Subject: Remote-controlled firefighting robot

Dear colleagues,

Fire brigades ask us for a machine that goes where crews can't: burning road tunnels, warehouses and recycling halls. We want to offer a tracked robot that carries a fan cannon. It should blow smoke out or throw water mist, and also throw a solid jet of water or foam. The operator stands well back with a radio transmitter.

Stowed, it must fit within 3.4 m length, 1.7 m width and 2.5 m height, and weigh no more than 4 t ready for work. It should drive at 5 km/h and push rubble aside with 25 kN at ground level. The cannon's axis must rise to at least 2.6 m, aim from 15 degrees down to 45 degrees up, and point to any side.

We need 30,000 m3/h of air, 350 L/min of mist and 2,000 L/min from the jet. Water comes from the brigade's pump at 10 bar through two hoses with Storz 75 (B) couplings. On-board voltage is 24 V, as in our vehicles. It must run two hours at full power without refuelling, in falling water, embers and grit. If the radio link is lost, everything must stop, and no single electrical fault may prevent that.

We expect to sell 40 a year at about 250,000 euros each. Tooling made only for this product should stay below 30,000 euros in all.

Our works builds municipal and construction vehicles. We machine, cut, form, weld, paint, assemble and test hydraulics in house. Regular suppliers give us castings, forgings, mouldings, extrusions, spinnings, gears, springs, heat treatment, plating and electronics.

Please send us a design we can build from.

Kind regards,
Product management, special vehicles

---

**What the machine must carry**

I book 3.5 t ready for work, so its weight is 34 kN. The cannon with its fan gets 300 kg, and the links and uprights with their cylinders 390 kg. For filled hoses and the jet's reaction I add 150 kg at the mouth. At 10 bar a 36 mm orifice can push back with at most 2 x 1 MPa x 1,018 mm2 = 2.0 kN.

Power comes first. Two hours at 50 kW is 100 kWh. A battery for that weighs some 600 kg and, at about 400 euros a kWh, takes 40,000 euros of the price. The diesel weighs 285 kg. Its tank holds about 45 L, which lasts close to three hours at 15 L/h. I take the diesel and hydraulics.

Hydraulics suit the cannon too. A standard industrial motor of 25 kW weighs well over 100 kg and would hang at the end of the arms; the piston motor weighs 13 kg.

**Raising the cannon without tipping it**

A slewing ring would let the cannon turn by itself, but water, mist and high-pressure oil would all have to pass through it. The tracks already turn the machine on the spot, so I aim sideways by steering. The price is that the supply hoses are dragged round.

With a single swinging arm, 55 degrees of lift would also tip the cannon by 55 degrees. The tilt would then need 125 degrees instead of 70, and a cylinder's lever falls below half at the ends of such a swing. So each side has an upper and a lower link, 1,555 long and 345 apart, which keep the uprights vertical. The cannon's axis rises from 1,620 to 2,978 mm.

At its farthest, with the links level, the trunnion lies only 8 mm ahead of the front idler's axle. Weight on the trunnion therefore has almost no lever to tip the robot, and the 150 kg at the mouth has 943 mm, or 1.4 kN m. Backwards, with the cannon raised and tilted down, the jet's 2.0 kN at up to 3.59 m makes 7.2 kN m. The weight holds that if its centre, still to be worked out, lies over 0.22 m ahead of the rear idler's axle.

Even with all 840 kg at the ends of the links, the lift needs 840 x 9.81 x 1.555 = 12.8 kN m. Two 70 mm cylinders at 200 bar give 154 kN on a shortest lever of 295 mm, or 45 kN m before losses, of which I count on 35; one alone gives 22.7. If the arms catch under a beam, each cylinder can put 18.6 kN on its link's end. That is 13.8 kN m at the cylinder's pin and, even without the gussets there, 119 MPa in the 160 x 70 x 8 box, so S235 is enough. The links' 50 mm pins run in two 40 mm bronze bushes each: 77 kN over 50 x 80 mm is 19 MPa.

The tilt has a 32/20 cylinder on each side, whose shortest lever is 176 mm. The pair pushes with 5.6 kN m against 1.4 from the 150 kg at the mouth. It pulls with 3.4 against about 1.0 from the jet, which acts 470 mm above the axis. Holding valves lock both movements.

**Air and water in one barrel**

The fan blows through a ring between a 560 mm duct and a 260 mm drum, 0.193 m2 in all. At 30,000 m3/h the air moves at 43 m/s and carries 9 kW; the shaft has 25 kW at 2,600 rpm for this and the losses. That is 92 N m, which takes 206 bar in a 28 cm3 motor. Eight investment-cast aluminium blades are clamped to a turned hub, so a damaged blade can be changed, together with its matched opposite.

Mist comes from 252 nozzles in five rows round the mouth. They give 454 L/min with 10 bar at the ring; 350 L/min needs only 6 bar there. The jet has its own pipe above the barrel, so both can run. At 2,000 L/min the orifice uses 5.4 bar, which leaves 4.6 for valve, hose and bends.

The trunnions can't hang on one thin sheet. Each boss stands through the outer casing and the inner duct and is welded to both, 84 mm apart. The room between has ribs, with vents and weep holes so that dip primer can fill it and water can leave.

The two Storz inlets sit at the rear, 140 mm either side of the middle, well inside the tracks. The water pipes are 304, since they stay wet. A drain cock sits at the lowest line, and a relief valve opens at 14 bar.

**Tracks and blade**

Rubber tracks 250 wide at 1,280 centres leave room for a 900 mm hull. Rated torque is 2,100 N m a side on a 137 mm radius, so the pair pulls 30.7 kN. At 700 degrees a second that is 6.0 km/h.

In reverse, at the drive's peak torque, both runs of a track put 37.7 kN on the front idler. Its recoil spring is preloaded to 40 kN, so the idler stays put until a stone gets in, provided the spring's tolerance leaves more than 37.7. Its drawing must demand that.

The blade's push acts 180 mm below its pivot. The cylinder holds it on a lever of 148 mm, with 30.5 kN or 144 bar.

**What forty a year allows**

The tooling budget settles most processes. Hull, arms, uprights and frames are laser-cut plate, folded where needed and welded. Much of it is 15 mm, so stock and settings repeat. Cast arm nodes would need patterns and save little at this number.

The curved cannon walls are spun over simple formers; press dies for the bell alone could use up the budget. Of the parts made to our drawings, only idlers and fan blades are cast. Engine, pumps, drives, cylinders, tracks, valves and bearings are bought.

**Lines, stopping and heat**

Water hoses arch from the left tower and hang free beside the arm, since the lift takes their length. A swivel lets the jet hose turn as the cannon tilts. The fan's oil hoses hang on the right in sheaths. Steel pipes cross the barrel to the motor, because no hose bends in the 150 mm between duct and drum. Camera, aerial, beacon and the uprights' cable glands have 18 mm studs: 12 mm would end inside the 15 mm plate and leave the leads to rub on the hole's edge.

Two stop channels run from the receiver through the stop button to two relays with their contacts in series. Either relay cuts pumps, valves and the engine's run line, and the brakes close. The hood's air slots have a raised curb and a cap that is shut toward the fire. Oil and fuel hoses in the hull lie below the exhaust.

**Building and servicing it**

The weldments are bored in line through their pivots, because welding moves holes that were bored before. They are then painted, and bushes are pressed in. Next come the track units, engine, cooler, pumps and tanks, then the arms, the cannon built on a bench, the blade and the hoses. The deck, hatches and pipe covers go on last. The cooler lifts straight up once the hood is off, and the sump has a hatch.

**Check against the brief**

- Stowed size: met without the hose guards, at about 3,010 x 1,530 x 2,225 mm, with the lip guard, the inlets and the cannon 10 degrees up. The guards may add 85 mm a side; to be checked once they are drawn.
- Mass: 3.5 t is an estimate; to be weighed.
- Speed: met, 6.0 km/h on the level.
- Push: drive and blade meet 25 kN, but the ground must grip with a factor of 0.73. To be tested on wet concrete; if it slips, ballast up to 4 t lowers that to 0.64.
- Height and aim: met, 2,978 mm and -20 to +50 degrees. Sideways it must steer and drag filled hoses: to be tested, and for you to accept.
- Air, mist and jet: to be tested, since duct and hose losses are estimates.
- Foam: open. The smooth jet tip draws in no air; a foam tip must be added, unless you use unaspirated foam.
- Couplings and 24 V: met, two Storz 75 (B) and 2 x 12 V in series.
- Falling water, embers and grit: missed, as long as the hoses beside the arms lack their guards and the recoil yokes their wipers.
- Two hours: the fuel lasts; cooling at full power is to be tested.
- Stop: to be tested. The two channels are laid out for it, but each single fault must be tried on the first machine. The fan coasts down: it needs a brake, unless you allow that.
- Price and tooling: not costed; quotes are needed before release. The diesel, cut plate, spun walls and bought units serve them.

Some weak spots remain. The recoil spring sees 730 MPa at its stop, about 1,010 with the curvature factor, so it is coiled hot and preset; its fatigue life is still to be calculated. Full recoil frees about 39 mm of track, and a tooth jumps at 41. Wear can use up those 2 mm, so the stop must come earlier. The recoil yoke has 0.7 mm of play a side, where grit can enter; it needs wipers, which the model lacks. The free hoses can snag, and a torn oil hose would spray oil into the fire. The hoses on each side must get a steel guard before the design is released, with room for them to move through full lift and tilt. How far they swing has to be worked out first, and the model has no guard yet. The engine can't give full fan and full traction together. Please tell me if you need both at once; it must then be larger.

design.py (build123d, millimetres) builds the pieces and their assembly, and ends with product, the parts list, where each made piece names the folder of its shop programs. Its other words: bodies: what moves as one, the first standing still; joins: how the copies of a body hold; joints: a tree, each at 0 in the pose drawn; stops: copies that meet at the end of a range; loops: pins that close a linkage; couples: gears, screws, belts and cables; rolls: how it runs on the floor; springs: their two ends; cables: drawn only; order: each copy with the way it comes from, and how far; show: about six seconds of the product at work; along: threaded on before the wire is fixed; carries: the load of its use; yearly: how many are made in a year; spec: the ratings, loads, sizes and flows of such a product; drives: what moves each axis; tools: tool points with their payload; tolerances: datums, sizes and fits that matter, by piece. Part 1 of 7:

FILE: design.py
"""Tracked firefighting robot with a fan cannon. x: across, +x is its left; y: to the rear; z: up."""
import math

from build123d import *

# Weld beads, such as those on the lugs and the stitches along the cutting edge, are not drawn

SIDES = (1, -1)  # copy 1 is on the left, copy 2 on the right
CLEAR = {3: 3.4, 4: 4.5, 6: 6.6, 8: 9, 10: 11, 12: 13.5, 16: 17.5, 20: 22}  # ISO 273, medium
WELD_GAP = 0.15
WHEEL_FIT, AXLE_FIT = 0.024, -0.015  # interference of a wheel's bearing (C3 clearance): N7 on the ring that turns, g7 in the one that stands
SLEEVE_FIT, SHAFT_FIT, SLEEVE_FLOAT = -0.015, 0.008, 1.5  # and of the fan's (C3): H7 and k5; the front bearing floats in its seat

# Hull; outlines are (y, z) or (y, z, corner radius)
PLATE = 15
HULL_X = 450  # outer face of a side plate
INNER_X = HULL_X - PLATE
BELLY_Z, BELLY_T, BELLY_BEND, BELLY_TOP, BELLY_FRONT = 225, 15, 28, 400, -700
FLOOR_Z = BELLY_Z + BELLY_T
DECK_Z, DECK_T, DECK_Y = 620, 3, (-735, -12)
REAR_Y, REAR_T = 1030, 20
NOSE_Y, NOSE_BEND = -865, 25
NOSE_LINE = [(-680, DECK_Z), (-750, DECK_Z, NOSE_BEND), (NOSE_Y, 505, NOSE_BEND), (NOSE_Y, 160, NOSE_BEND), (BELLY_FRONT, BELLY_Z)]
NOSE_HOLES, NOSE_HOLE = [(106, 375), (-106, 375), (0, 282)], 36
SKIRT_Z = 350  # lower edge of the side plates
PANEL_LEAN, PANEL_T, PANEL_FOLD, PANEL_LIP, PANEL_LIP_LEAN = 17.5, 1.5, 305, 44, 35
LOUVRE, LOUVRE_PITCH, LOUVRE_COUNT, LOUVRE_MID = (62, 14, 6), (105, 33), (8, 6), 175
HOOD_T, HOOD_LINE = 3, [(150, 978), (165, 1058, 4), (600, 1200, 4), (REAR_Y + REAR_T, 1200)]
BAR_W, BAR_T, BAR_SCREWS = 50, 8, (-410, -137, 137, 410)
DECK_FRONT_SCREWS, DECK_BAR_Y = -702, -40
HOOD_TAB_Y = (650, 1000)  # no bar crosses the engine bay here, so that the cooler lifts out
HATCH_T, HATCH_LINE = 3, [(95, 590, 50), (560, 590, 50), (535, 860, 50), (185, 860, 50)]
HATCH_SCREWS = [(310, 843), (481, 843), (157, 727), (528, 727), (214, 608), (487, 608)]
HATCH_WINDOW = [(160, 635, 30), (505, 635, 30), (495, 820, 30), (220, 820, 30)]
GRILLE_X, GRILLE_Z, GRILLE_T, GRILLE_SLOT, GRILLE_PITCH, GRILLE_COUNT = 332, (250, 1135), 2, (104, 18), (118, 24), (5, 22)
BATTERY_WINDOW_Z, LOW_SLOTS, LOW_SLOT_W, HOOD_SLOTS, HOOD_SLOTS_Y = 378, (5, 8), 12, (5, 13), 790  # inlets for the cooling air
CURB, CURB_W, RAIN_CAP, RAIN_CAP_WINDOW = (584, 314, 12), 14, (660, 364, 85), (110, 50)  # they keep water and embers out of the hood's slots
DRAINS, DRAIN_D = [(s * 180, y) for s in SIDES for y in (-30, 560)], 30
TOW_AT, TOW_REACH, TOW_R, TOW_BORE, TOW_FOOT = (388, 480), 55, 45, 40, 130  # towing eyes on the rear plate
GRILLE_SCREWS = [(s * 318, z) for s in SIDES for z in (275, 515, 830, 1112)]
STOP_AT, ISOLATOR_AT, SWITCH_HOLE = (388, 960), (388, 330), 40  # (x, z) on the rear plate
EXHAUST_AT, EXHAUST_D, EXHAUST_PLAY = (-378, 960), 66, 12  # the pipe with its lagging, and its room to move with the engine
SUMP_PLUG, SUMP_WINDOW, SUMP_HATCH_T, SUMP_SCREWS = (0, 640), (170, 170), 6, (210, 130)

# Towers, arms and uprights
ARM_GAP = 100  # between the plates that carry a link
ARM_X = HULL_X + ARM_GAP / 2
OUTER_X = HULL_X + ARM_GAP + PLATE
LOW_PIVOT, LINK_SPACING, LINK_LENGTH, LINK_DROOP, LIFT_RANGE = (875, 1310), 345, 1555, 8.5, 55
TOP_PIVOT = (LOW_PIVOT[0], LOW_PIVOT[1] + LINK_SPACING)
LIFT_BASE, LIFT_EYE = (755, 955), (-815, -153)  # cylinder pins: on the tower, on the lower link
TOWER_FRONT, TOWER_TOP, TOWER_SEAM = 600, 1738, 880
TOWER_CROWN = [(1068, TOWER_SEAM), (1045, TOWER_TOP, 6), (808, TOWER_TOP - 13, 15), (TOWER_FRONT, 1275, 150)]
TOWER_FOOT = [(TOWER_FRONT, 715, 15), (712, 692, 60), (900, 442, 30), (1088, 442, 6)]
TOWER_STEP_Z, TOWER_LID_Y, TOWER_BACK_Z, MAST_Y = (733, 841), 945, 560, 980
FEED_HOLES, FAN_DRAIN_HOLE, TOWER_HOLE = [(905, 820), (990, 820)], (990, 735), 44  # hoses with their ends, and cables, to the pipe covers
LIFT_HOSE_HOLE, TILT_HOSE_HOLE, LOOM_HOLE, LOOM_HOLE_D = (700, 760), (947, 500), (994, 1120), 60
LINK_W, LINK_END, UPPER_LINK, LOWER_LINK = 70, 62, (120, 6), (160, 8)  # depth and wall
BOSS_D, BOSS_L, PIN_D, PIN_PLAY = 76, ARM_GAP - 2, 50, 0.1
BUSH_D, BUSH_L = 55, 40  # wrapped bush 50 x 55 x 40, ISO 3547
NIPPLE_D, NIPPLE_TAP, GREASE_WAY, GREASE_HOLE = 8, 9, 7, 4  # grease nipple DIN 71412 A, M8 x 1, and the ways from it to the bushes
CAP_D, CAP_T, CAP_CIRCLE, TOP_CAP_D, SMALL_CAP_D, SMALL_CAP_SCREWS, SMALL_PIN_D = 108, 12, 72, 74, 70, 52, 30
GUSSET_T, TIE_AT, TIE_D, TIE_WALL = 8, -635, 88.9, 8
GUSSET_LINE = [(-1115, 20, 10), (-1115, -30, 20), (-940, -175, 30), (-790, -200, 40), (-575, -50, 20), (-575, 58, 15), (-700, 58, 20), (-760, 20, 20)]
UPRIGHT_FRONT, UPRIGHT_REAR, UPRIGHT_FOOT, UPRIGHT_NOTCH, UPRIGHT_TOP = -161, 133, -130, -64, 617  # from the lower link pin
UPRIGHT_EAR = [(88, UPRIGHT_TOP), (70, 718, 88), (-122, 718, 88), (-140, UPRIGHT_TOP)]
TRUNNION_RISE = 540
TILT_BASE, TILT_POSE, TILT_RANGE = (-227, -15), 10, (-20, 50)
TILT_BRACKET_T, TILT_SCREWS = 10, [(-97, z) for z in (-20, 32, 84)]
BRACKET_REAR, BRACKET_Z, BRACKET_RIB = -40, (-50, 117), (28, 36)  # the rib's width at its foot and at its top
TILT_DOWELS, DOWEL_D, DOWEL_L = [(-65, -30), (-65, 98)], 12, 24  # they take the cylinder's thrust off the screws
STUD_D, STUD_SPIGOT, TILT_EYE_W = 25, 10, 20
ELBOW_X, ELBOW_Z, CAMERA_AT, LAMP_AT, LAMP_REACH, LAMP_T, LAMP_HOLE = 26, (78, 48), (18, 178), (10, 468), 66, 4, 18  # on an upright's front
ELBOW_STUD, LOCK_NUT_T, VENT_AT = 35, 8, (-8, 585)  # bulkhead union ISO 8434-1, 10L: through the wall, a lock nut and the hose's nut
LINE_CLAMPS, LINE_RISE, LINE_LANES = (-220, -540, -1130, 60 - LINK_LENGTH), 8, ((21, 10), (7, 10), (-20, 7))  # on a lower link; each line's place and diameter

# Undercarriage; rubber track 250 x 86 x 45
TRACK_X, TRACK_W, TRACK_LINKS = 640, 250, 45
WHEEL_R, CORD_R, CARCASS_R, TREAD_R = 130, 137, 152, 175
HORN_X, HORN_W, HORN_H, TRACK_WINDOW = 25, 16, 20, (30, 54)
FRONT_IDLER, REAR_IDLER, SPROCKET = (-672, TREAD_R), (735, TREAD_R), (527, 478)
SPROCKET_TEETH, SPROCKET_T, SPROCKET_BORE, SPROCKET_CIRCLE = 10, 25, 162, 188
TOOTH = [(122, 21), (146, 17.5, 20), (164, 8.5, 4)]  # radius and half width: the flank leans 8 degrees, and the tip stands 34 over the root
DRIVE_PILOT, DRIVE_CIRCLE, DRIVE_PLATE_T, DRIVE_FLANGE_T, DRIVE_SCREWS = 116, 138, 15, 14, 8
ROLLER_D, ROLLER_L, ROLLER_WAIST, ROLLER_TREAD, ROLLER_BORE = 96, 134, 50, 30, 36
ROLLER_Y, ROLLER_Z = [24 + 240 * k for k in range(-2, 3)], TREAD_R - WHEEL_R + ROLLER_D / 2
ROLLER_BEARING, IDLER_BEARING, FAN_BEARING = (25, 52, 18), (35, 80, 31), (35, 80, 21)  # NJ 2205, NJ 2307 and 6307
ROLLER_SEAL_T, IDLER_SEAL_T = 6, 8  # lip seals 32 x 52 x 6 and 45 x 80 x 8, DIN 3760
ROLLER_SPACER, IDLER_SPACER, SHIM_T, SPACER_FIT = (32, 8.5), (45, 11), 0.5, 0.04  # diameter and thickness; they are pressed on
IDLER_HUB, IDLER_RIM, IDLER_WEB, IDLER_DRAFT, IDLER_BORE = (116, 92), (30, 22), 16, 3, 68
FRAME_GAP, FRAME_TOP, FRAME_LID_T, FRAME_LID_Y = 140, 294, 12, (-585, 675)
FRAME_X, HORN_WAY = FRAME_GAP / 2 + PLATE, (90, 165)  # width and length of the gap in the lid's nose for the track's horns
FRAME_LINE = [(-755, 112, 10), (-555, 68, 30), (590, 68, 30), (750, 98, 20), (772, 200, 60), (745, FRAME_TOP, 40), (-505, FRAME_TOP), (-505, 256, 12),
              (-755, 240, 15)]
ACCESS_AT, ACCESS_SCREWS, ACCESS_T = (24, 197), 108, 3
MOUNT_Y, MOUNT_Z, MOUNT_BOX, MOUNT_T = (-330, 400), FRAME_TOP - 50, (200, 100, 8), 20
MOUNT_SCREWS = [(-132, 42), (132, 42), (-132, 80), (132, 80), (-44, 80), (44, 80)]
CHEEK_T, CHEEK_Z, CHEEK_L, YOKE_PLAY, GUIDE_W, GUIDE_T, GUIDE_Y, BULKHEAD_Y = 20, (-30, 51), 150, 0.7, 10, 15, (-730, -510), 150
RECOIL, SPRING_D, SPRING_WIRE, SPRING_L, SPRING_FREE, SPRING_COILS = 20, 130, 26, 400, 495, 9.5
# The spring has 420 N/mm and 40 kN of preload; in reverse, at the drive's peak torque, both runs of the track put 37.7 kN on the idler.
# It is coiled hot and preset, and sees 730 MPa at the stop, by EN 13906-1. Its whole travel frees 39 mm of track; to jump a tooth takes 41
SPRING_Y, SPRING_Z = FRONT_IDLER[0] + CHEEK_L + CHEEK_T, 200
SEAT_Y, SEAT_T, SPRING_GUIDE_D, SPRING_GUIDE_WALL, GUIDE_NUT_T = SPRING_Y + SPRING_L, 20, 70, 10, 25
LOCK_D, LOCK_T = 100, 25  # the plate that keeps the recoil bolt's head from turning

# Blade
BLADE_X, BLADE_T, BLADE_RANGE, BLADE_PIVOT, BLADE_PIN_D = 740, 10, 40, (-905, 180), 30
BLADE_BACK_Y, BLADE_WEB_Z = -1235, (55, 285)
BLADE_LINE = [(BLADE_BACK_Y - BLADE_T, 296), (-1338, 296, 12), (-1262, 150, 220), (-1300, 22)]
BLADE_END = [(-1316, 0, 4), (-1205, 24, 15), (-1190, 55, 20), (-1228, 170, 120), (-1220, 232, 20), (-1166, 250, 26), (-1166, 306, 26), (-1348, 306, 30),
             (-1288, 150, 180)]
BLADE_EYE, BLADE_EDGE = (-1203, 277), (60, 12, 8)  # cutting edge: width, thickness, bevel
PUSH_X, PUSH_T, RAM_TOP, RAM_FOOT, RAM_PIN_D, RAM_GAPS = 328, 25, (-930, 578), (-1080, 120), 25, (74, 34)

# Cannon, in its own frame: x up, y to the left, z from the mouth to the rear; walls are (radius, z)
TRUNNION_S, TRUNNION_SEAT, SKIN = 935, 60, 2
TRUNNION_END, TRUNNION_BORE, BORING_BAR_HOLE, LEVER_BEVEL = 272, 52, 44, 4  # a boss stands through the duct, to be welded on its inside
CUP_PLUG_OVER = 0.2  # DIN 443: a plug is that much larger than its bore
WEEP_D, WEEP_TURN, RIB_VENTS = 10, 180, (20, 4, 652)  # every room of the double wall drains at its bottom; a rib's vents: diameter, count, circle
NOSE_WEEPS, CONE_WEEPS, CASING_WEEPS, BELL_WEEPS, DRUM_WEEPS = (410,), (446, 780), (806, 1036), (1285,), (740, 990)
CONE_WALL = [(285, 422), (351, 422, 4), (370, 790)]
NOSE_WALL = [(336, SKIN), (340, SKIN, 4), (CONE_WALL[1][0] + SKIN + 0.8, 435)]  # it laps over the cone
CASING_R, CASING_S, CASING_T = 372, (790, 1050), 4
BELL_WALL = [(350, 1052), (370, 1052, 4), (408, 1160, 150), (408, 1300)]
DUCT_R, DUCT_T, DUCT_S = 280, 4, (183, 1150)
INLET_WALL = [(DUCT_R, 1152), (287, 1152, 4), (300, 1245, 110), (388, 1294)]
RIB_T, RIM_R, GUARD_T, GUARD_SCREWS = 6, 372, 3, (396, 8)
LIP_T, LIP_S, LIP_ARC, LIP_CORNER = 3, (-106, 15), 75, 15
FENDER_AT, FENDER_R, FENDER_W, FENDER_T = (-106, 10), 372, 136, 10  # on the right of the mouth: turn and z
ROWS, ROW_PITCH, ROW_T, ROW_LAP, ROW_NOZZLES = 5, 35, 5, 3, (60, 48, 48, 48, 48)
ROW_R = [DUCT_R - 0.5 + (ROW_T + WELD_GAP) * (ROWS - 1 - k) for k in range(ROWS)]
RING_FACE_R, RING_T, JACKET_R, RING_SCREW_S = 335.5, 6, 320, 200
NUT_PLATE_D, NUT_PLATE_T, COLLAR_W, COLLAR_T = 20, 8, 28, 6  # they carry the threads behind the thin casing and duct
MIST_AT, MIST_BOSS, MIST_THREAD, MIST_BORE, MIST_HOLE, MIST_STAND, MIST_REST_S = (73, 122), (46, 316, 334), 30, 25, 34, 400, 340
LEVER_T, LEVER_PIN, LEVER_SCREWS = 10, (715, -55), [(745, -25), (679, -144)]  # (z, x)
BARREL_SCREWS = [(s * 122, 670) for s in SIDES]  # turn, z
TILT_X = (INNER_X - TILT_BRACKET_T + CASING_R + LEVER_T) / 2
STUD_COLLAR = TILT_X - CASING_R - LEVER_T - TILT_EYE_W / 2 - 1
LEVER_LINE = [(695, -8, 12), (566, -152, 8), (667, -164, 20), (990, -52, 30), (990, 52, 30), (930, 124, 50), (822, 124, 20), (812, -8, 20)]
JET_UP, JET_D, JET_WALL, JET_S, JET_TIP_L, JET_COLLAR_L, JET_ORIFICE, JET_BEND, JET_DIP = 470, 100, 3, (480, 1120), 94, 52, 36, 110, 5
JET_COLLAR_D, JET_BAND_W = 108, 10
JET_CONE, JET_LAND, STRAIGHTENER, STRAIGHTENER_S = (60, -28), 16, (200, 2), 990  # the contraction in the tip, and crossed vanes behind it
CRADLE_S, CRADLE_X, CRADLE_T, CRADLE_FOOT, CRADLE_SCREWS = (590, 1035), 88, 3, 19, (825, 920, 1015)
LIGHT_AT, LIGHT_D = (-44, 425), 124
CLIP_RISE, CLIPS = 6, [(36, 806, 90), (26, 620, 0), (LIGHT_AT[0], 300, 0), (-68, 815, 0)]  # for the cables of searchlight and fan: turn, z, twist
DRUM_R, DRUM_T, DRUM_S, VANES, VANE_S, VANE_T = 130, 3, (570, 1030), 7, (800, 1020), 4
BULKHEAD_T, MOTOR_S, SLEEVE_S, SLEEVE_D, SLEEVE_FLANGE, SLEEVE_CIRCLE = 15, 775, (900, 1030), 100, (160, 12), 132
SAE_B_PILOT, SAE_B_BOLTS, SAE_B_SHAFT = 101.6, 146, 41  # SAE J744 two-bolt flange, size B
SHAFT_S, SHAFT_END_D, KEY, KEY_S, COUPLING_S = (836, 1103), 28, (8, 7, 36), (859, 1072), (786, 881)  # key DIN 6885 A
BLADES, ROTOR_S, ROTOR_R, HUB_R, HUB_S, TANG_T, TANG_ROOT, TANG_SCREWS = 8, 1086, 274, 115, (1040, 1105), 20, 60, (95, 9)
TANG_DOWELS, TANG_DOWEL, BLADE_WASHER = (74, 98), (8, 30), (8.4, 16, 1.6)  # radii and size of the pins that locate a blade
AEROFOIL = [(0.5, 0, 0), (0.45, 0.012, 0.3), (0.2, 0.055, 0.5), (-0.15, 0.06, 0.38),
            (-0.5, 0, 0.16)]  # place and camber by the chord, half height by the thickness
BLADE_SECTIONS = [(124, 100, 66, 16), (205, 128, 54, 11), (280, 142, 46, 7)]  # radius, chord, pitch angle, thickness
OIL_TURN, FAN_BLOCK_S, FAN_BLOCK_SIZE, FAN_BLOCK_BOLTS = -51, 900, (152, 90, 104), 55  # the fan's valve block on the casing
# Steel pipes lead from the block to the motor, since no hose bends in the 150 mm between duct and drum; their unions pass the holes
FAN_PIPES = {  # outside, wall, bend radius, place along the barrel, places across it, height over the casing, hole in the walls
    "Fan pipe": (20, 2.5, 50, 640, (28, -28), 80, 46), "Drain pipe": (12, 1.5, 30, 735, (0,), 42, 30)}
MOTOR_PORT_R, ENCODER_S = 60, 693

# Water supply under the pipe cover
COVER_X, COVER_T = 715, 2
COVER_LINE = [(808, 880), (748, 880, 20), (752, 720, 60), (878, 548, 40), (1100, 548, 70), (1098, 878, 65), (1010, 878)]
COVER_HOLES = [(960, 675)]
COVER_SCREWS, COVER_SCREW_X = [(1, 47), (3, 105)], 590  # each screw's wall, and how far along it
PIPE_X, HEADER_Z, HEADER_Y, HEADER_D, HEADER_WALL = 640, 700, (808, 1049), 88.9, 4
SUPPLY_BEND, SUPPLY_FEET_X, SUPPLY_END, INLET_X = 76, 348, -370, 140  # the pipe across the rear, with its two inlets
HEADER_FEET_Y, FOOT_T, FOOT_L, FOOT_SCREWS = (998, 918), 8, 56, (34, 65)
JET_RISER, MIST_RISER, SUPPLY_THREAD, SUPPLY_BORE = (958, 59.6), (840, 41.9), 75.2, 65  # ISO 228: G 2, G 1 1/4 and G 2 1/2
PIPE_PITCH, PIPE_THREAD_L, UNION_L, VALVE_Z, RISER_TOP, FERRULE_TOP = 2.309, 20, 33, (760, 862), 1000, 1100
UNION_GASKET_T, UNION_SQUEEZE = 3, 0.5
G_HALF, SOCKET_HOLE, SOCKET_L = (20.96, 1.814, 13), 27, 34  # ISO 228 G 1/2: diameter, pitch and depth; the sockets for drain cock and relief valve
JET_HOSE_D, MIST_HOSE_D, BAND_T, STAY_D, STAY_L = 80, 50, 1.5, 16, 48
OIL_THREAD, DRAIN_THREAD = (26.44, 1.814, 16), (16.66, 1.337, 12)  # ISO 1179 ports G 3/4 and G 3/8: diameter, pitch and depth
FAN_HOSE_D, FAN_DRAIN_D, FEED_END_L, DRAIN_END_L = 28, 16, 90, 55  # hoses DN19 and DN10, and their ends in the hull
UNIONS = {20: (36, 47, 18, OIL_THREAD), 12: (22, 32, 14, DRAIN_THREAD)}  # ISO 8434-1, 20S and 12L: hexagon, height, depth of the pipe, stud

# Power pack and controls
CRANK = (0, 190, 455)
ENGINE_FEET, ENGINE_FOOT_Z = [(s * 235, y) for s in SIDES for y in (235, 720)], 320
MOUNT_BOLTS, MOUNT_FLANGE_T = 104, 6
PUMP_L = (380, 200, 190)
# The gear pump's second section gives the closed circuits 44 L/min of charge oil, a fifth of their 224, whatever the cylinders take
PUMP_FLANGE_T, PUMP_FOOT = 14, (40, 8, 48)  # a foot's width, thickness, and reach to its mount
PUMP_FOOT_Y = CRANK[1] - sum(PUMP_L[:2]) - PUMP_FLANGE_T
PUMP_END_Y = CRANK[1] - sum(PUMP_L)
PUMP_FEET = [(s * SAE_B_BOLTS / 2, PUMP_FOOT_Y - PUMP_FOOT[2]) for s in SIDES]
SILENCER_AT, SILENCER_Y = (-300, 1000), (390, 730)
AIR_CLEANER_AT, AIR_CLEANER_Y = (300, 445), (275, 605)  # from the crankshaft's front
TANK_X, TANK_Y, TANK_SIZE, TANK_T, TANK_FOOT, FILLER_D, FILLER_CAP = 255, -372, (260, 540, 335), 3, 32, 60, (88, 45)
TANK_PORTS, TANK_DRAIN_Y, DRAIN_BOSS = [(0, 200), (-70, 200)], 220, (32, 16)  # from a tank's middle
HAND_HOLE_Y, HAND_HOLE_D, HAND_RING, TANK_LID_T, LID_GASKET_T, LID_SQUEEZE = -160, 120, (164, 10), 6, 2, 0.3
SUCTION_AT, SUCTION_BOSS, SUCTION_LEAN = (-40, 60), (75, 15), 60  # on the oil tank's front: across, and over the floor
VALVE_BANK_Y, VALVE_BANK_SCREWS = -585, (200, 90)
COOLER_Z, COOLER_SCREWS, COOLER_TAB_T, COWL_Y = 830, [(s * 250, z) for s in SIDES for z in (1152, 532)], 12, 858
FAN_RING_R, FAN_RING_Y = 240, (820, 848)  # the ring moves with the engine and its fan; a rubber lip closes the gap to the cowl
BATTERY, BATTERY_POST, BATTERY_Y, STRAP_X, STRAP_W, PAD_T, PAD_SQUEEZE = (242, 175, 190), (90, -58), 920, 285, 40, 4, 0.6
SHELF_X, SHELF_Y, SHELF_Z, SHELF_T, SHELF_SCREWS = 285, 300, 590, 6, (100, 240)
BOX, BOARD, BOARD_SCREWS, BOARD_RISE = (130, 220, 70), (100, 160, 1.6), (90, 150), 14


def along(start, length, angle):
    """The point so far from start, at that angle from the first axis."""
    return (start[0] + length * math.cos(math.radians(angle)), start[1] + length * math.sin(math.radians(angle)))


def bearing_to(a, b):
    return math.degrees(math.atan2(b[1] - a[1], b[0] - a[0]))


def rounded(corners, closed=False):
    """Lines and arcs through corners, each (u, v) or (u, v, radius)."""
    points, stops, edges = [Vector(*c[:2]) for c in corners], [], []
    for k, (corner, p) in enumerate(zip(corners, points)):
        if len(corner) < 3:
            stops.append((p, p, p))
            continue
        a, b = (points[k - 1] - p).normalized(), (points[(k + 1) % len(points)] - p).normalized()
        half, r = math.radians(a.get_angle(b)) / 2, corner[2]
        stops.append((p + a * r / math.tan(half), p + (a + b).normalized() * (r / math.sin(half) - r), p + b * r / math.tan(half)))
    for k, (start, middle, end) in enumerate(stops):
        following = stops[(k + 1) % len(stops)][0]
        if (end - start).length > 1e-5:
            edges.append(Edge.make_three_point_arc(start, middle, end))
        if (closed or k + 1 < len(stops)) and (following - end).length > 1e-5:
            edges.append(Edge.make_line(end, following))
    return edges


def outline(*corners):
    return Face(Wire(rounded(corners, closed=True)))


def ear(before, centre, r, after):
    """Corners that lead an outline anticlockwise from before, round a pin at radius r, on to after."""
    first = bearing_to(centre, before) + math.degrees(math.acos(r / math.dist(centre, before[:2])))
    sweep = (bearing_to(centre, after) - math.degrees(math.acos(r / math.dist(centre, after[:2]))) - first) % 360
    return [(*along(centre, r / math.cos(math.radians(sweep / 4)), first + sweep * f), r) for f in (0.25, 0.75)]


def sheet_face(line, t, depth):
    """The face of a bent sheet at depth 0 (on the line) or t (to its left); the line's radii are the inner ones."""
    headings, corners = [bearing_to(a, b) for a, b in zip(line, line[1:])], []
    for corner, come, go in zip(line, headings[:1] + headings, headings + headings[-1:]):
        turn = (go - come + 180) % 360 - 180
        point = along(corner, depth / math.cos(math.radians(turn / 2)), come + turn / 2 + 90)
        corners.append((*point, corner[2] + (t - depth if turn > 0 else depth)) if len(corner) > 2 else point)
    return corners


def strip(line, t):
    """The section of a bent sheet that lies to the left of the line."""
    return outline(*sheet_face(line, t, 0), *sheet_face(line, t, t)[::-1])


def lathe_section(*steps, bore=0, edge=1):
    """Half section (radius, z) through steps of (diameter, from, to), with chamfers at the outer corners."""
    corners = []
    for k, (d, z0, z1) in enumerate(steps):
        low, high = k == 0 or steps[k - 1][0] < d - 2 * edge, k == len(steps) - 1 or steps[k + 1][0] < d - 2 * edge
        corners += [(d / 2 - edge, z0), (d / 2, z0 + edge)] if low and edge else [(d / 2, z0)]
        corners += [(d / 2, z1 - edge), (d / 2 - edge, z1)] if high and edge else [(d / 2, z1)]
    return outline((bore / 2, steps[0][1]), *corners, (bore / 2, steps[-1][2]))


def holes(d, spots):
    """Round holes in the sketch that is open."""
    return Sketch([Face(Wire.make_circle(d / 2, Plane((*spot, 0)))) for spot in spots])


def circle_of(count, d, centre=(0, 0), start=0):
    return [along(centre, d / 2, start + 360 * k / count) for k in range(count)]


def grid_of(width, length, centre=(0, 0)):
    return [(centre[0] + u * width / 2, centre[1] + v * length / 2) for u in SIDES for v in SIDES]


def facing(point, way, x_dir=None):
    """A place whose z axis points that way."""
    return Plane(origin=point, x_dir=x_dir or ((0, 1, 0) if abs(way[0]) > 0.9 else (1, 0, 0)), z_dir=way).location


def across(x, point, side=1):
    """A place on a pin that lies along x, at (y, z), pointing out of that side."""
    return facing((side * x, *point[:2]), (side, 0, 0))


def radial(turn, r, s):
    """A place on the cannon, so far round from its top toward the left, pointing outward."""
    return Rot(0, 0, turn) * Pos(r, 0, s) * Rot(0, 90, 0)


def spot(place, *point):
    return tuple(round(v, 3) for v in (place * Pos(*point)).position)


def way(place, *direction):
    return tuple(round(v, 6) for v in (place * Pos(*direction)).position - place.position)


def toward(a, b, x=0):
    """A cylinder's place: its rear pin at a, its rod pointing to b."""
    return facing((x, *a), (0, b[0] - a[0], b[1] - a[1]))


UP = (Align.CENTER, Align.CENTER, Align.MIN)
DOWN = (Align.CENTER, Align.CENTER, Align.MAX)
SUB = Mode.SUBTRACT
ALONG_X = (0, 90, 0)

LOWER_ARM = Pos(0, *LOW_PIVOT) * Rot(LINK_DROOP, 0, 0)
UPPER_ARM = Pos(0, *TOP_PIVOT) * Rot(LINK_DROOP, 0, 0)
LOW_PIN = spot(LOWER_ARM, 0, -LINK_LENGTH, 0)[1:]
TOP_PIN, TRUNNION = (LOW_PIN[0], LOW_PIN[1] + LINK_SPACING), (LOW_PIN[0], LOW_PIN[1] + TRUNNION_RISE)
UPRIGHT = Pos(0, *LOW_PIN)
CANNON = Pos(0, *TRUNNION) * Rot(-TILT_POSE, 0, 0) * facing((0, -TRUNNION_S, 0), (0, 1, 0), (0, 0, 1))
JET_TURN = CANNON * Pos(JET_UP, 0, JET_S[1] + JET_COLLAR_L) * Rot(0, 0, 90 + JET_DIP)
JET_SWIVEL = JET_TURN * Pos(JET_BEND, 0, JET_BEND) * Rot(0, 90, 0)
LIFT_ROD_PIN = spot(LOWER_ARM, 0, *LIFT_EYE)[1:]
TILT_FOOT_PIN, TILT_ROD_PIN = spot(UPRIGHT, 0, *TILT_BASE)[1:], spot(CANNON, LEVER_PIN[1], 0, LEVER_PIN[0])[1:]
PANEL = Pos(0, 0, DECK_Z) * Rot(90 - PANEL_LEAN, 0, 0)  # y runs up the slope, z points forward
PANEL_TOP = PANEL * Pos(0, PANEL_FOLD, 0) * Rot(PANEL_LEAN - PANEL_LIP_LEAN, 0, 0)
HOOD_FRONT = Pos(0, *HOOD_LINE[0]) * Rot(bearing_to(*HOOD_LINE[:2]), 0, 0)
BARS = [Pos(0, DECK_BAR_Y, DECK_Z), PANEL * Pos(0, 30, 0), PANEL_TOP * Pos(0, 28, 0), HOOD_FRONT * Pos(0, 45, 0)]
HOOD_TABS = [Pos(s * BAR_SCREWS[-1], y, HOOD_LINE[-1][1]) * Rot(0, 0, 90 + 90 * s) for s in SIDES for y in HOOD_TAB_Y]
HOOD_SCREWS = [BARS[3] * Pos(x, 0, 0) for x in BAR_SCREWS] + HOOD_TABS
TRACK = [Pos(s * TRACK_X, 0, 0) for s in SIDES]
CYLINDERS = {  # bore, rod, tube, stroke, closed length, end of the barrel, pin, widths of the rear and front eye, place of the valve (across, along)
    "lift": (70, 40, 84, 350, 660, 540, SMALL_PIN_D, BOSS_L, LINK_W - 2, (-1, 110)),
    "tilt": (32, 20, 38, 275, 425, 400, STUD_D, TILT_EYE_W, TILT_EYE_W, (1, 72)),
    "blade": (60, 30, 70, 135, 355, 305, RAM_PIN_D, RAM_GAPS[0] - 2, RAM_GAPS[1] - 2, (-1, 150))}


# Hull

HULL_HOLES = [FAN_DRAIN_HOLE, LIFT_HOSE_HOLE, TILT_HOSE_HOLE]


def make_hull_side():
    with BuildPart() as part:
        with BuildSketch(Plane.YZ):
            shoulder = along((0, DECK_Z), 405, 90 - PANEL_LEAN)
            add(outline(*sheet_face(NOSE_LINE, PLATE, 0)[1:], (-600, BELLY_Z, 20), (-520, SKIRT_Z, 20), (REAR_Y + REAR_T, SKIRT_Z), (1088, 442),
                        TOWER_CROWN[0][:2], (TOWER_FRONT, TOWER_SEAM),
                        (TOWER_FRONT, HOOD_LINE[2][1]), (*HOOD_LINE[1][:2], 30), (*shoulder, 30), (0, DECK_Z)))
            add(outline(*HATCH_WINDOW), mode=SUB)
            add(holes(8, HATCH_SCREWS), mode=SUB)
            add(holes(DRIVE_PILOT + 24, [SPROCKET]), mode=SUB)
            add(holes(TOWER_HOLE, HULL_HOLES), mode=SUB)
            add(holes(LOOM_HOLE_D, FEED_HOLES), mode=SUB)
        extrude(amount=PLATE / 2, both=True)
    return part.part


def make_nose_plate():
    with BuildPart() as part:
        with BuildSketch(Plane.YZ):
            add(strip(NOSE_LINE, PLATE))
        extrude(amount=INNER_X, both=True)
        with BuildSketch(Plane.XZ.offset(-NOSE_Y)):
            add(holes(NOSE_HOLE, NOSE_HOLES))
        extrude(amount=-PLATE, mode=SUB)
        with BuildSketch(Plane.XY.offset(DECK_Z)):
            add(holes(8, [(x, DECK_FRONT_SCREWS) for x in BAR_SCREWS]))
        extrude(amount=-PLATE, mode=SUB)
    return part.part


TANK_SCREWS = [p for s in SIDES for p in grid_of(TANK_SIZE[0] - 80, TANK_SIZE[1] + TANK_FOOT, (s * TANK_X, TANK_Y))]
TANK_DRAINS = [(s * TANK_X, TANK_Y + TANK_DRAIN_Y) for s in SIDES]
ENGINE_MOUNT_SCREWS = [p for foot in ENGINE_FEET + PUMP_FEET for p in circle_of(2, MOUNT_BOLTS, foot, 90)]
SUMP_HOLES = grid_of(*SUMP_SCREWS, SUMP_PLUG)


def make_belly_pan():
    with BuildPart() as part:
        with BuildSketch(Plane.XZ.offset(-BELLY_FRONT)):
            add(strip([(-INNER_X, BELLY_TOP), (-INNER_X, BELLY_Z, BELLY_BEND), (INNER_X, BELLY_Z, BELLY_BEND), (INNER_X, BELLY_TOP)], BELLY_T))
        extrude(amount=BELLY_FRONT - REAR_Y)
        with BuildSketch(Plane.YZ):
            add(holes(CLEAR[16], [(y + u, MOUNT_Z + v) for y in MOUNT_Y for u, v in MOUNT_SCREWS]))
        extrude(amount=INNER_X, both=True, mode=SUB)
        with BuildSketch(Plane.XY.offset(BELLY_Z)):
            add(holes(10, ENGINE_MOUNT_SCREWS))
            add(holes(8, SUMP_HOLES))
            with Locations(SUMP_PLUG):
                RectangleRounded(*SUMP_WINDOW, 20)
            add(holes(50, TANK_DRAINS))
            add(holes(10, [*TANK_SCREWS, *grid_of(*VALVE_BANK_SCREWS, (0, VALVE_BANK_Y)), (STRAP_X, BATTERY_Y), (-STRAP_X, BATTERY_Y)]))
            add(holes(DRAIN_D, DRAINS))
        extrude(amount=BELLY_T, mode=SUB)
    return part.part


def make_sump_hatch():  # under the engine's drain plug
    with BuildPart() as part:
        with BuildSketch():
            with Locations(SUMP_PLUG):
                RectangleRounded(SUMP_SCREWS[0] + 30, SUMP_WINDOW[1] + 30, 15)
            add(holes(CLEAR[8], SUMP_HOLES), mode=SUB)
        extrude(amount=-SUMP_HATCH_T)
    return part.part


SUPPLY_SCREWS = [(s * (SUPPLY_FEET_X + FOOT_SCREWS[0]), HEADER_Z + v * FOOT_SCREWS[1]) for s in SIDES for v in SIDES]


def make_rear_plate():
    with BuildPart() as part:
        with BuildSketch(Plane.XZ):
            top = HOOD_LINE[-1][1]
            add(outline((-INNER_X, top), (-INNER_X, BELLY_Z, BELLY_BEND + BELLY_T), (INNER_X, BELLY_Z, BELLY_BEND + BELLY_T), (INNER_X, top)))
            with Locations((0, COOLER_Z)):
                RectangleRounded(590, 530, 20, mode=SUB)
            with Locations((0, BATTERY_WINDOW_Z)):
                RectangleRounded(590, 240, 20, mode=SUB)
            add(holes(8, GRILLE_SCREWS), mode=SUB)
            add(holes(CLEAR[10], COOLER_SCREWS), mode=SUB)
            add(holes(10, SUPPLY_SCREWS), mode=SUB)
            add(holes(EXHAUST_D + 2 * EXHAUST_PLAY, [EXHAUST_AT]), mode=SUB)
            add(holes(6, [(x, z + v) for x, z in (STOP_AT, ISOLATOR_AT) for v in (-42, 42)]), mode=SUB)
            add(holes(SWITCH_HOLE, [STOP_AT, ISOLATOR_AT]), mode=SUB)
        extrude(amount=-REAR_T)
    return part.part


def make_towing_eye():
    return lug((0, -TOW_FOOT / 2), (TOW_REACH, 0), TOW_R, (0, TOW_FOOT / 2), TOW_BORE, REAR_T)


def make_cross_bar():
    with BuildPart() as part:
        with BuildSketch():
            Rectangle(2 * INNER_X, BAR_W)
            add(holes(8, [(x, 0) for x in BAR_SCREWS]), mode=SUB)
        extrude(amount=-BAR_T)
    return part.part


def make_shelf():
    with BuildPart() as part:
        with BuildSketch():
            w, l = (INNER_X - SHELF_X) / 2, SHELF_SCREWS[1] / 2 + 15
            add(outline((-w, -l, 15), (w, -l), (w, l), (-w, l, 15)))
            add(holes(6, grid_of(*SHELF_SCREWS)), mode=SUB)
        extrude(amount=-SHELF_T)
    return part.part


def tower_plate(corners, more=()):
    with BuildPart() as part:
        with BuildSketch(Plane.YZ):
            add(outline(*corners))
            add(holes(PIN_D, [LOW_PIVOT, TOP_PIVOT]), mode=SUB)
            add(holes(SMALL_PIN_D, [LIFT_BASE]), mode=SUB)
            for d, spots in more:
                add(holes(d, spots), mode=SUB)
        extrude(amount=PLATE / 2, both=True)
    return part.part


HEADER_SCREWS = [(y + e * FOOT_SCREWS[0], HEADER_Z + v * FOOT_SCREWS[1]) for e, y in zip(SIDES, HEADER_FEET_Y) for v in SIDES]
CYLINDER_CAP_SCREWS = circle_of(2, SMALL_CAP_SCREWS, LIFT_BASE, 90)


def make_tower_outer_plate():
    return tower_plate([*TOWER_FOOT, *TOWER_CROWN[1:]],
                       [(8, circle_of(6, CAP_CIRCLE, LOW_PIVOT, 30) + CYLINDER_CAP_SCREWS), (10, HEADER_SCREWS), (LOOM_HOLE_D, FEED_HOLES),
                        (TOWER_HOLE, [FAN_DRAIN_HOLE])])


def make_tower_inner_plate():
    return tower_plate([(TOWER_FRONT, TOWER_SEAM), *TOWER_CROWN], [(LOOM_HOLE_D, [LOOM_HOLE])])


def make_tower_back():
    with BuildPart() as part:
        with BuildSketch(Plane.XZ):
            Rectangle(ARM_GAP, TOWER_TOP - 8 - PLATE - TOWER_BACK_Z, align=(Align.CENTER, Align.MIN))
        extrude(amount=-PLATE)
    return part.part


def make_tower_step():
    with BuildPart() as part:
        with BuildSketch(Plane.XZ):
            Rectangle(ARM_GAP, TOWER_STEP_Z[1] - TOWER_STEP_Z[0], align=(Align.CENTER, Align.MIN))
        extrude(amount=-PLATE)
    return part.part


def make_tower_lid():
    with BuildPart() as part:
        with BuildSketch():
            add(outline((-ARM_GAP / 2, TOWER_LID_Y), (ARM_GAP / 2, TOWER_LID_Y), (ARM_GAP / 2, REAR_Y + PLATE), (-ARM_GAP / 2, REAR_Y + PLATE)))
            add(holes(20, [(0, MAST_Y)]), mode=SUB)
        extrude(amount=-PLATE)
    return part.part


def make_deck_cover():
    with BuildPart() as part:
        with BuildSketch():
            with Locations((0, sum(DECK_Y) / 2)):
                RectangleRounded(2 * HULL_X - 6, DECK_Y[1] - DECK_Y[0], 8)
            add(holes(CLEAR[8], [(x, y) for x in BAR_SCREWS for y in (DECK_FRONT_SCREWS, DECK_BAR_Y)]), mode=SUB)
            add(holes(FILLER_CAP[0] + 6, [(s * TANK_X, TANK_Y) for s in SIDES]), mode=SUB)  # filler caps
        extrude(amount=DECK_T)
    return part.part


LOUVRES = [(LOUVRE_PITCH[0] * (i - (LOUVRE_COUNT[0] - 1) / 2), LOUVRE_MID + LOUVRE_PITCH[1] * (j - (LOUVRE_COUNT[1] - 1) / 2)) for j in range(LOUVRE_COUNT[1])
           for i in range(LOUVRE_COUNT[0])]
PANEL_START = 6

def louvre_hood(drop):
    """What lies under a louvre's outer face, moved down by drop; it opens toward -y."""
    l, w, h = LOUVRE
    with BuildPart() as hood:
        with BuildSketch(Plane.XY.offset(PANEL_T - drop)):
            Rectangle(l, w)
        extrude(amount=-2 * PANEL_T if drop else -PANEL_T)
        with BuildSketch(Plane.YZ):
            add(outline((-w / 2, PANEL_T - drop), (w / 2, PANEL_T - drop), (-w / 2, PANEL_T - drop + h)))
        extrude(amount=l / 2, both=True)
        with BuildSketch(Plane.XZ):
            add(outline((-l / 2, -10), (l / 2, -10), (l / 2, PANEL_T - drop), (l / 2 - h, PANEL_T - drop + h), (h - l / 2, PANEL_T - drop + h),
                        (-l / 2, PANEL_T - drop)))
        extrude(amount=w, both=True, mode=Mode.INTERSECT)
    return hood.part


def panel_blank():
    """The front panel, folded but without its louvres."""
    fold = PANEL_LEAN - PANEL_LIP_LEAN
    with BuildPart() as part:
        with BuildSketch(Plane.YZ):
            add(strip([(PANEL_START, 0), (PANEL_FOLD, 0, 2), along((PANEL_FOLD, 0), PANEL_LIP, fold)], PANEL_T))
        extrude(amount=INNER_X - 2, both=True)
        for bar in BARS[1:3]:
            with Locations(*[PANEL.inverse() * bar * Pos(x, 0, 0) for x in BAR_SCREWS]):
                Cylinder(CLEAR[8] / 2, 10, mode=SUB)
    return part.part


def make_louvre_panel():
    blank, hood, room = panel_blank(), louvre_hood(0), louvre_hood(PANEL_T)
    with BuildPart() as part:
        add(blank)
        with Locations(*LOUVRES):
            add(hood)
            add(room, mode=SUB)
    return part.part


def make_hood():
    with BuildPart() as part:
        with BuildSketch(Plane.YZ):
            add(strip(HOOD_LINE, HOOD_T))
        extrude(amount=INNER_X - 4, both=True)
        with Locations(*HOOD_SCREWS):
            Cylinder(CLEAR[8] / 2, 10, mode=SUB)
        with BuildSketch(Plane.XY.offset(HOOD_LINE[-1][1])):
            with Locations((0, HOOD_SLOTS_Y)), GridLocations(*GRILLE_PITCH, *HOOD_SLOTS):
                SlotOverall(*GRILLE_SLOT)
        extrude(amount=HOOD_T, mode=SUB)
    return part.part


def make_inlet_curb():
    with BuildPart() as part:
        with BuildSketch():
            RectangleRounded(CURB[0] + 2 * CURB_W, CURB[1] + 2 * CURB_W, CURB_W + 6)
            RectangleRounded(*CURB[:2], 6, mode=SUB)
        extrude(amount=CURB[2])
    return part.part


def make_rain_cap():  # shut toward the fire, open to the rear and at its ends
    width, length, height = RAIN_CAP
    with BuildPart() as part:
        with BuildSketch(Plane.YZ):
            add(strip([(-length / 2, 0), (-length / 2, height, 4), (length / 2, height, 4), (length / 2, 0)], HOOD_T))
        extrude(amount=width / 2, both=True)
        with BuildSketch(Plane.XZ.offset(-length / 2)):
            with Locations((0, CURB[2] + RAIN_CAP_WINDOW[1] / 2)), GridLocations(RAIN_CAP_WINDOW[0] + 18, 0, 5, 1):
                RectangleRounded(*RAIN_CAP_WINDOW, 8)
        extrude(amount=-HOOD_T, mode=SUB)
    return part.part


def make_side_hatch():
    with BuildPart() as part:
        with BuildSketch(Plane.YZ):
            add(outline(*HATCH_LINE))
            add(holes(CLEAR[8], HATCH_SCREWS), mode=SUB)
        extrude(amount=HATCH_T / 2, both=True)
    return part.part


def make_rear_grille():
    with BuildPart() as part:
        with BuildSketch(Plane.XZ):
            with Locations((0, sum(GRILLE_Z) / 2)):
                RectangleRounded(2 * GRILLE_X, GRILLE_Z[1] - GRILLE_Z[0], 15)
            for z, count, width in ((COOLER_Z, GRILLE_COUNT, GRILLE_SLOT[1]), (BATTERY_WINDOW_Z, LOW_SLOTS, LOW_SLOT_W)):
                with Locations((0, z)), GridLocations(*GRILLE_PITCH, *count):
                    SlotOverall(GRILLE_SLOT[0], width, mode=SUB)
            add(holes(CLEAR[8], GRILLE_SCREWS), mode=SUB)
            add(holes(28, COOLER_SCREWS[1::2]), mode=SUB)
        extrude(amount=-GRILLE_T)
    return part.part


# Undercarriage, about the middle plane of a track

def track_stations():
    """Each half link's place on the cord line (y along the track, z outward), starting on the sprocket; and the first one's angle."""
    wheels = [SPROCKET, FRONT_IDLER, REAR_IDLER]
    runs = [(bearing_to(wheels[k - 1], w) - 90, (bearing_to(w, wheels[(k + 1) % 3]) - bearing_to(wheels[k - 1], w)) % 360, math.dist(w, wheels[(k + 1) % 3]))
            for k, w in enumerate(wheels)]
    pitch, places = (sum(r[2] for r in runs) + 2 * math.pi * CORD_R) / TRACK_LINKS, []
    for half in range(2 * TRACK_LINKS):
        left = half * pitch / 2
        for wheel, (start, wrap, straight) in zip(wheels, runs):
            arc = math.radians(wrap) * CORD_R
            if left <= arc + straight:
                angle = start + math.degrees(min(left, arc) / CORD_R)
                places.append(Pos(0, *along(along(wheel, CORD_R, angle), max(left - arc, 0), angle + 90)) * Rot(angle - 90, 0, 0))
                break
            left -= arc + straight
    return places, runs[0][0]


def track_loop(r):
    wheels = [SPROCKET, FRONT_IDLER, REAR_IDLER]
    return outline(*[(*c[:2], r) for c in sheet_face([wheels[-1], *wheels, wheels[0]], 0, -r)[1:-1]])


def make_rubber_track():
    stations, edge, foot = track_stations()[0], TRACK_W / 2, CARCASS_R - CORD_R - 6
    with BuildPart() as lug:
        with BuildSketch(Plane.XY.offset(foot)):
            add(outline((17, -9), (66, -25), (edge - 1, -25), (edge - 1, 27), (72, 27), (17, 41)))
        with BuildSketch(Plane.XY.offset(TREAD_R - CORD_R + 0.5)):
            add(outline((21, 1), (68, -16), (edge - 9, -16), (edge - 9, 18), (70, 18), (21, 32)))
        loft(ruled=True)
    with BuildPart() as horn:
        with BuildSketch(Plane.YZ):
            base = WHEEL_R - CORD_R
            add(outline((-19, base + 5), (-9, base - HORN_H), (9, base - HORN_H), (19, base + 5)))
        extrude(amount=HORN_W / 2, both=True)
    with BuildPart() as part:
        with BuildSketch(Plane.YZ):
            add(track_loop(CARCASS_R))
            add(track_loop(WHEEL_R), mode=SUB)
        extrude(amount=edge, both=True)
        with Locations(*stations[::2]):
            Box(*TRACK_WINDOW, 60, mode=SUB)
        with Locations(*stations[::2], *[p * Rot(0, 0, 180) for p in stations[1::2]]):
            add(lug.part)
        with BuildSketch(Plane.YZ):
            add(track_loop(TREAD_R))
        extrude(amount=edge + 1, both=True, mode=Mode.INTERSECT)
        with Locations(*[p * Pos(s * HORN_X, 0, 0) for p in stations[1::2] for s in SIDES]):
            add(horn.part)
    return part.part


ACCESS_HOLES = circle_of(2, ACCESS_SCREWS, ACCESS_AT)


def make_frame_plate():
    with BuildPart() as part:
        with BuildSketch(Plane.YZ):
            add(outline(*FRAME_LINE))
            add(holes(CLEAR[12], [(y, ROLLER_Z) for y in ROLLER_Y]), mode=SUB)
            add(holes(10, ACCESS_HOLES), mode=SUB)
            add(holes(56, [ACCESS_AT]), mode=SUB)
        extrude(amount=PLATE / 2, both=True)
    return part.part


def make_frame_lid():
    with BuildPart() as part:
        with BuildSketch():
            with Locations((0, sum(FRAME_LID_Y) / 2)):
                RectangleRounded(2 * FRAME_X, FRAME_LID_Y[1] - FRAME_LID_Y[0], 6)
            with Locations((0, FRAME_LID_Y[0])):
                RectangleRounded(HORN_WAY[0], 2 * HORN_WAY[1], 20, mode=SUB)
        extrude(amount=FRAME_LID_T)
    return part.part


def make_frame_bulkhead():
    with BuildPart() as part:
        with BuildSketch(Plane.XZ):
            add(outline((-FRAME_GAP / 2, 140), (FRAME_GAP / 2, 140), (FRAME_GAP / 2, FRAME_TOP), (-FRAME_GAP / 2, FRAME_TOP)))
            add(holes(20.4, [(0, SPRING_Z)]), mode=SUB)
        extrude(amount=-GUIDE_T)
    return part.part


def make_guide_bar():
    with BuildPart() as part:
        with BuildSketch():
            Rectangle(GUIDE_W, GUIDE_Y[1] - GUIDE_Y[0], align=(Align.CENTER, Align.MIN))
        extrude(amount=GUIDE_T / 2, both=True)
    return part.part


def make_access_cover():
    with BuildPart() as part:
        with BuildSketch(Plane.YZ):
            with Locations(ACCESS_AT):
                SlotCenterToCenter(ACCESS_SCREWS - 30, 70)
            add(holes(CLEAR[10], ACCESS_HOLES), mode=SUB)
        extrude(amount=ACCESS_T / 2, both=True)
    return part.part


STUB_L = TRACK_X - FRAME_X - INNER_X - MOUNT_T


def make_mount_stub():
    width, height, wall = MOUNT_BOX
    with BuildPart() as part:
        with BuildSketch(Plane.YZ):
            RectangleRounded(width, height, 2 * wall)
            RectangleRounded(width - 2 * wall, height - 2 * wall, wall, mode=SUB)
        extrude(amount=STUB_L / 2, both=True)
    return part.part


def make_mount_flange():
    with BuildPart() as part:
        with BuildSketch(Plane.YZ):
            add(outline((-115, -60, 10), (115, -60, 10), (160, 10, 20), (160, 104, 10), (-160, 104, 10), (-160, 10, 20)))
            add(holes(16, MOUNT_SCREWS), mode=SUB)
            add(holes(60, [(0, 0)]), mode=SUB)
        extrude(amount=MOUNT_T / 2, both=True)
    return part.part


DRIVE_HOLES = circle_of(DRIVE_SCREWS, DRIVE_CIRCLE, SPROCKET, 22.5)
RIB_Y = 400


def make_drive_plate():
    with BuildPart() as part:
        with BuildSketch(Plane.YZ):
            z = FRAME_TOP + FRAME_LID_T
            rear, front = (660, z), (RIB_Y - 10, 490, 20)
            add(outline((RIB_Y - 10, z), rear, *ear(rear, SPROCKET, 100, front), front))
            add(holes(DRIVE_PILOT, [SPROCKET]), mode=SUB)
            add(holes(CLEAR[10], DRIVE_HOLES), mode=SUB)
        extrude(amount=DRIVE_PLATE_T / 2, both=True)
    return part.part


def make_drive_rib():
    with BuildPart() as part:
        with BuildSketch(Plane.XZ):
            add(outline((0, FRAME_TOP), (0, 485), (-45, 485, 10), (-60, FRAME_TOP)))
        extrude(amount=PLATE / 2, both=True)
    return part.part


def make_sprocket():
    with BuildPart() as part:
        with BuildSketch():
            Circle(WHEEL_R)
            with PolarLocations(0, SPROCKET_TEETH):
                add(outline(*[(c[0], -c[1], *c[2:]) for c in TOOTH], *TOOTH[::-1]))
            Circle(SPROCKET_BORE / 2, mode=SUB)
            add(holes(10, circle_of(SPROCKET_TEETH, SPROCKET_CIRCLE)), mode=SUB)
        extrude(amount=SPROCKET_T / 2, both=True)
    return part.part


def seats(bearing, length, through, fit=WHEEL_FIT, deeper=(0, 0)):
    """The bore of a wheel with a bearing in each end, from +z to -z; deeper: the room that each seat has beyond its bearing's width."""
    r, z = (bearing[1] - fit) / 2, length / 2
    upper, lower = ([(r + 0.8, z), (r, z - 0.8), (r, z - bearing[2] - more), (through / 2, z - bearing[2] - more)] for more in deeper)
    return upper + [(u, -v) for u, v in lower[::-1]]


def make_track_roller():
    r, z = ROLLER_D / 2, ROLLER_L / 2
    half = [(ROLLER_WAIST / 2, z - ROLLER_TREAD), (r, z - ROLLER_TREAD), (r, z - 2), (r - 2, z)]
    with BuildPart() as part:
        with BuildSketch(Plane.XZ):
            add(outline(*[(u, -v) for u, v in half[::-1]], *half, *seats(ROLLER_BEARING, ROLLER_L, ROLLER_BORE, deeper=[ROLLER_SEAL_T] * 2)))
        revolve(axis=Axis.Z)
    return part.part


def axle_section(bearing, wheel, collar, length):
    d, z = bearing[0] + AXLE_FIT, wheel / 2 - bearing[2]
    return lathe_section((d, -length / 2, -z), (collar, -z, z), (d, z, length / 2))


ROLLER_SPAN, IDLER_SPAN = ROLLER_L - 2 * ROLLER_SEAL_T, IDLER_HUB[1] - 2 * IDLER_SEAL_T  # over the bearings
AXLE_L, AXLE_TAP = FRAME_GAP - 0.4, (24, 32)  # depth of thread and of tap drill


def make_roller_axle():
    with BuildPart() as part:
        with BuildSketch(Plane.XZ):
            add(axle_section(ROLLER_BEARING, ROLLER_SPAN, 30, AXLE_L))
        revolve(axis=Axis.Z)
        with Locations(Pos(0, 0, AXLE_L / 2), Rot(180, 0, 0) * Pos(0, 0, AXLE_L / 2)):
            Cylinder(6, AXLE_TAP[0], align=DOWN, mode=SUB)
            Cylinder(5.1, AXLE_TAP[1], align=DOWN, mode=SUB)
    return part.part


def make_idler_axle():
    with BuildPart() as part:
        with BuildSketch(Plane.XZ):
            add(axle_section(IDLER_BEARING, IDLER_SPAN, 45, FRAME_GAP - 2))
        revolve(axis=Axis.Z)
    return part.part


def make_roller_spacer():  # the seal's lip runs on it
    return make_ring(ROLLER_BEARING[0] + AXLE_FIT - SPACER_FIT, *ROLLER_SPACER)


def make_idler_spacer():  # the seal's lip runs on it
    return make_ring(IDLER_BEARING[0] + AXLE_FIT - SPACER_FIT, *IDLER_SPACER)


def idler_outside(stock=0):
    """The idler's outline from the end of its hub to the side of its rim; stock is added on the faces that are turned."""
    hub, z, rim, web = IDLER_HUB[0] / 2, IDLER_HUB[1] / 2, IDLER_RIM[0] / 2, IDLER_WEB / 2
    lean = lambda height: height * math.tan(math.radians(IDLER_DRAFT))
    return [(hub - lean(z + stock - web), z + stock), (hub, web, 8), (WHEEL_R - IDLER_RIM[1], web, 4),
            (WHEEL_R - IDLER_RIM[1] + rim - web + stock, rim + stock)]


def make_idler():
    half = [*idler_outside(), (WHEEL_R - 2, IDLER_RIM[0] / 2), (WHEEL_R, IDLER_RIM[0] / 2 - 2)]
    with BuildPart() as part:
        with BuildSketch(Plane.XZ):
            add(outline(*[(c[0], -c[1], *c[2:]) for c in half], *half[::-1], *seats(IDLER_BEARING, IDLER_HUB[1], IDLER_BORE, deeper=[IDLER_SEAL_T] * 2)))
        revolve(axis=Axis.Z)
    return part.part


def make_idler_cheek():  # the track's pull keeps the axle in the slot
    (low, high), slot = CHEEK_Z, IDLER_BEARING[0] / 2 + 0.15
    with BuildPart() as part:
        with BuildSketch(Plane.YZ):
            add(outline((-25, low, 4), (CHEEK_L, low), (CHEEK_L, high), (-25, high, 4), (-25, slot, 3), (slot, slot, slot), (slot, -slot, slot),
                        (-25, -slot, 3)))
        extrude(amount=CHEEK_T / 2, both=True)
        Cylinder(4, -low, align=DOWN, mode=SUB)
    return part.part


def make_yoke_plate():
    with BuildPart() as part:
        with BuildSketch(Plane.XZ):
            with Locations((0, sum(CHEEK_Z) / 2)):
                Rectangle(FRAME_GAP - 2 * YOKE_PLAY, CHEEK_Z[1] - CHEEK_Z[0])
            with Locations((0, SPRING_Z - TREAD_R)):
                Circle(SPRING_D / 2)
        extrude(amount=-CHEEK_T)
    return part.part


SPRING_GUIDE_L, SEAT_SCREWS = SPRING_L - RECOIL - GUIDE_NUT_T, circle_of(2, 76, start=90)


def make_spring_guide():  # a tube, bevelled at both ends for welds that lie flush
    return make_ring(SPRING_GUIDE_D - 2 * SPRING_GUIDE_WALL, SPRING_GUIDE_D, SPRING_GUIDE_L, 5)


def make_guide_nut():  # the recoil bolt is through it while the spring is still free, so that it draws the spring up and lets it down
    return flat_ring(10, SPRING_GUIDE_D / 2, GUIDE_NUT_T)


def make_recoil_spring():
    with BuildPart() as part:
        Cylinder(SPRING_D / 2, SPRING_L, align=UP)
        Cylinder(SPRING_D / 2 - SPRING_WIRE, SPRING_L, align=UP, mode=SUB)
    return part.part
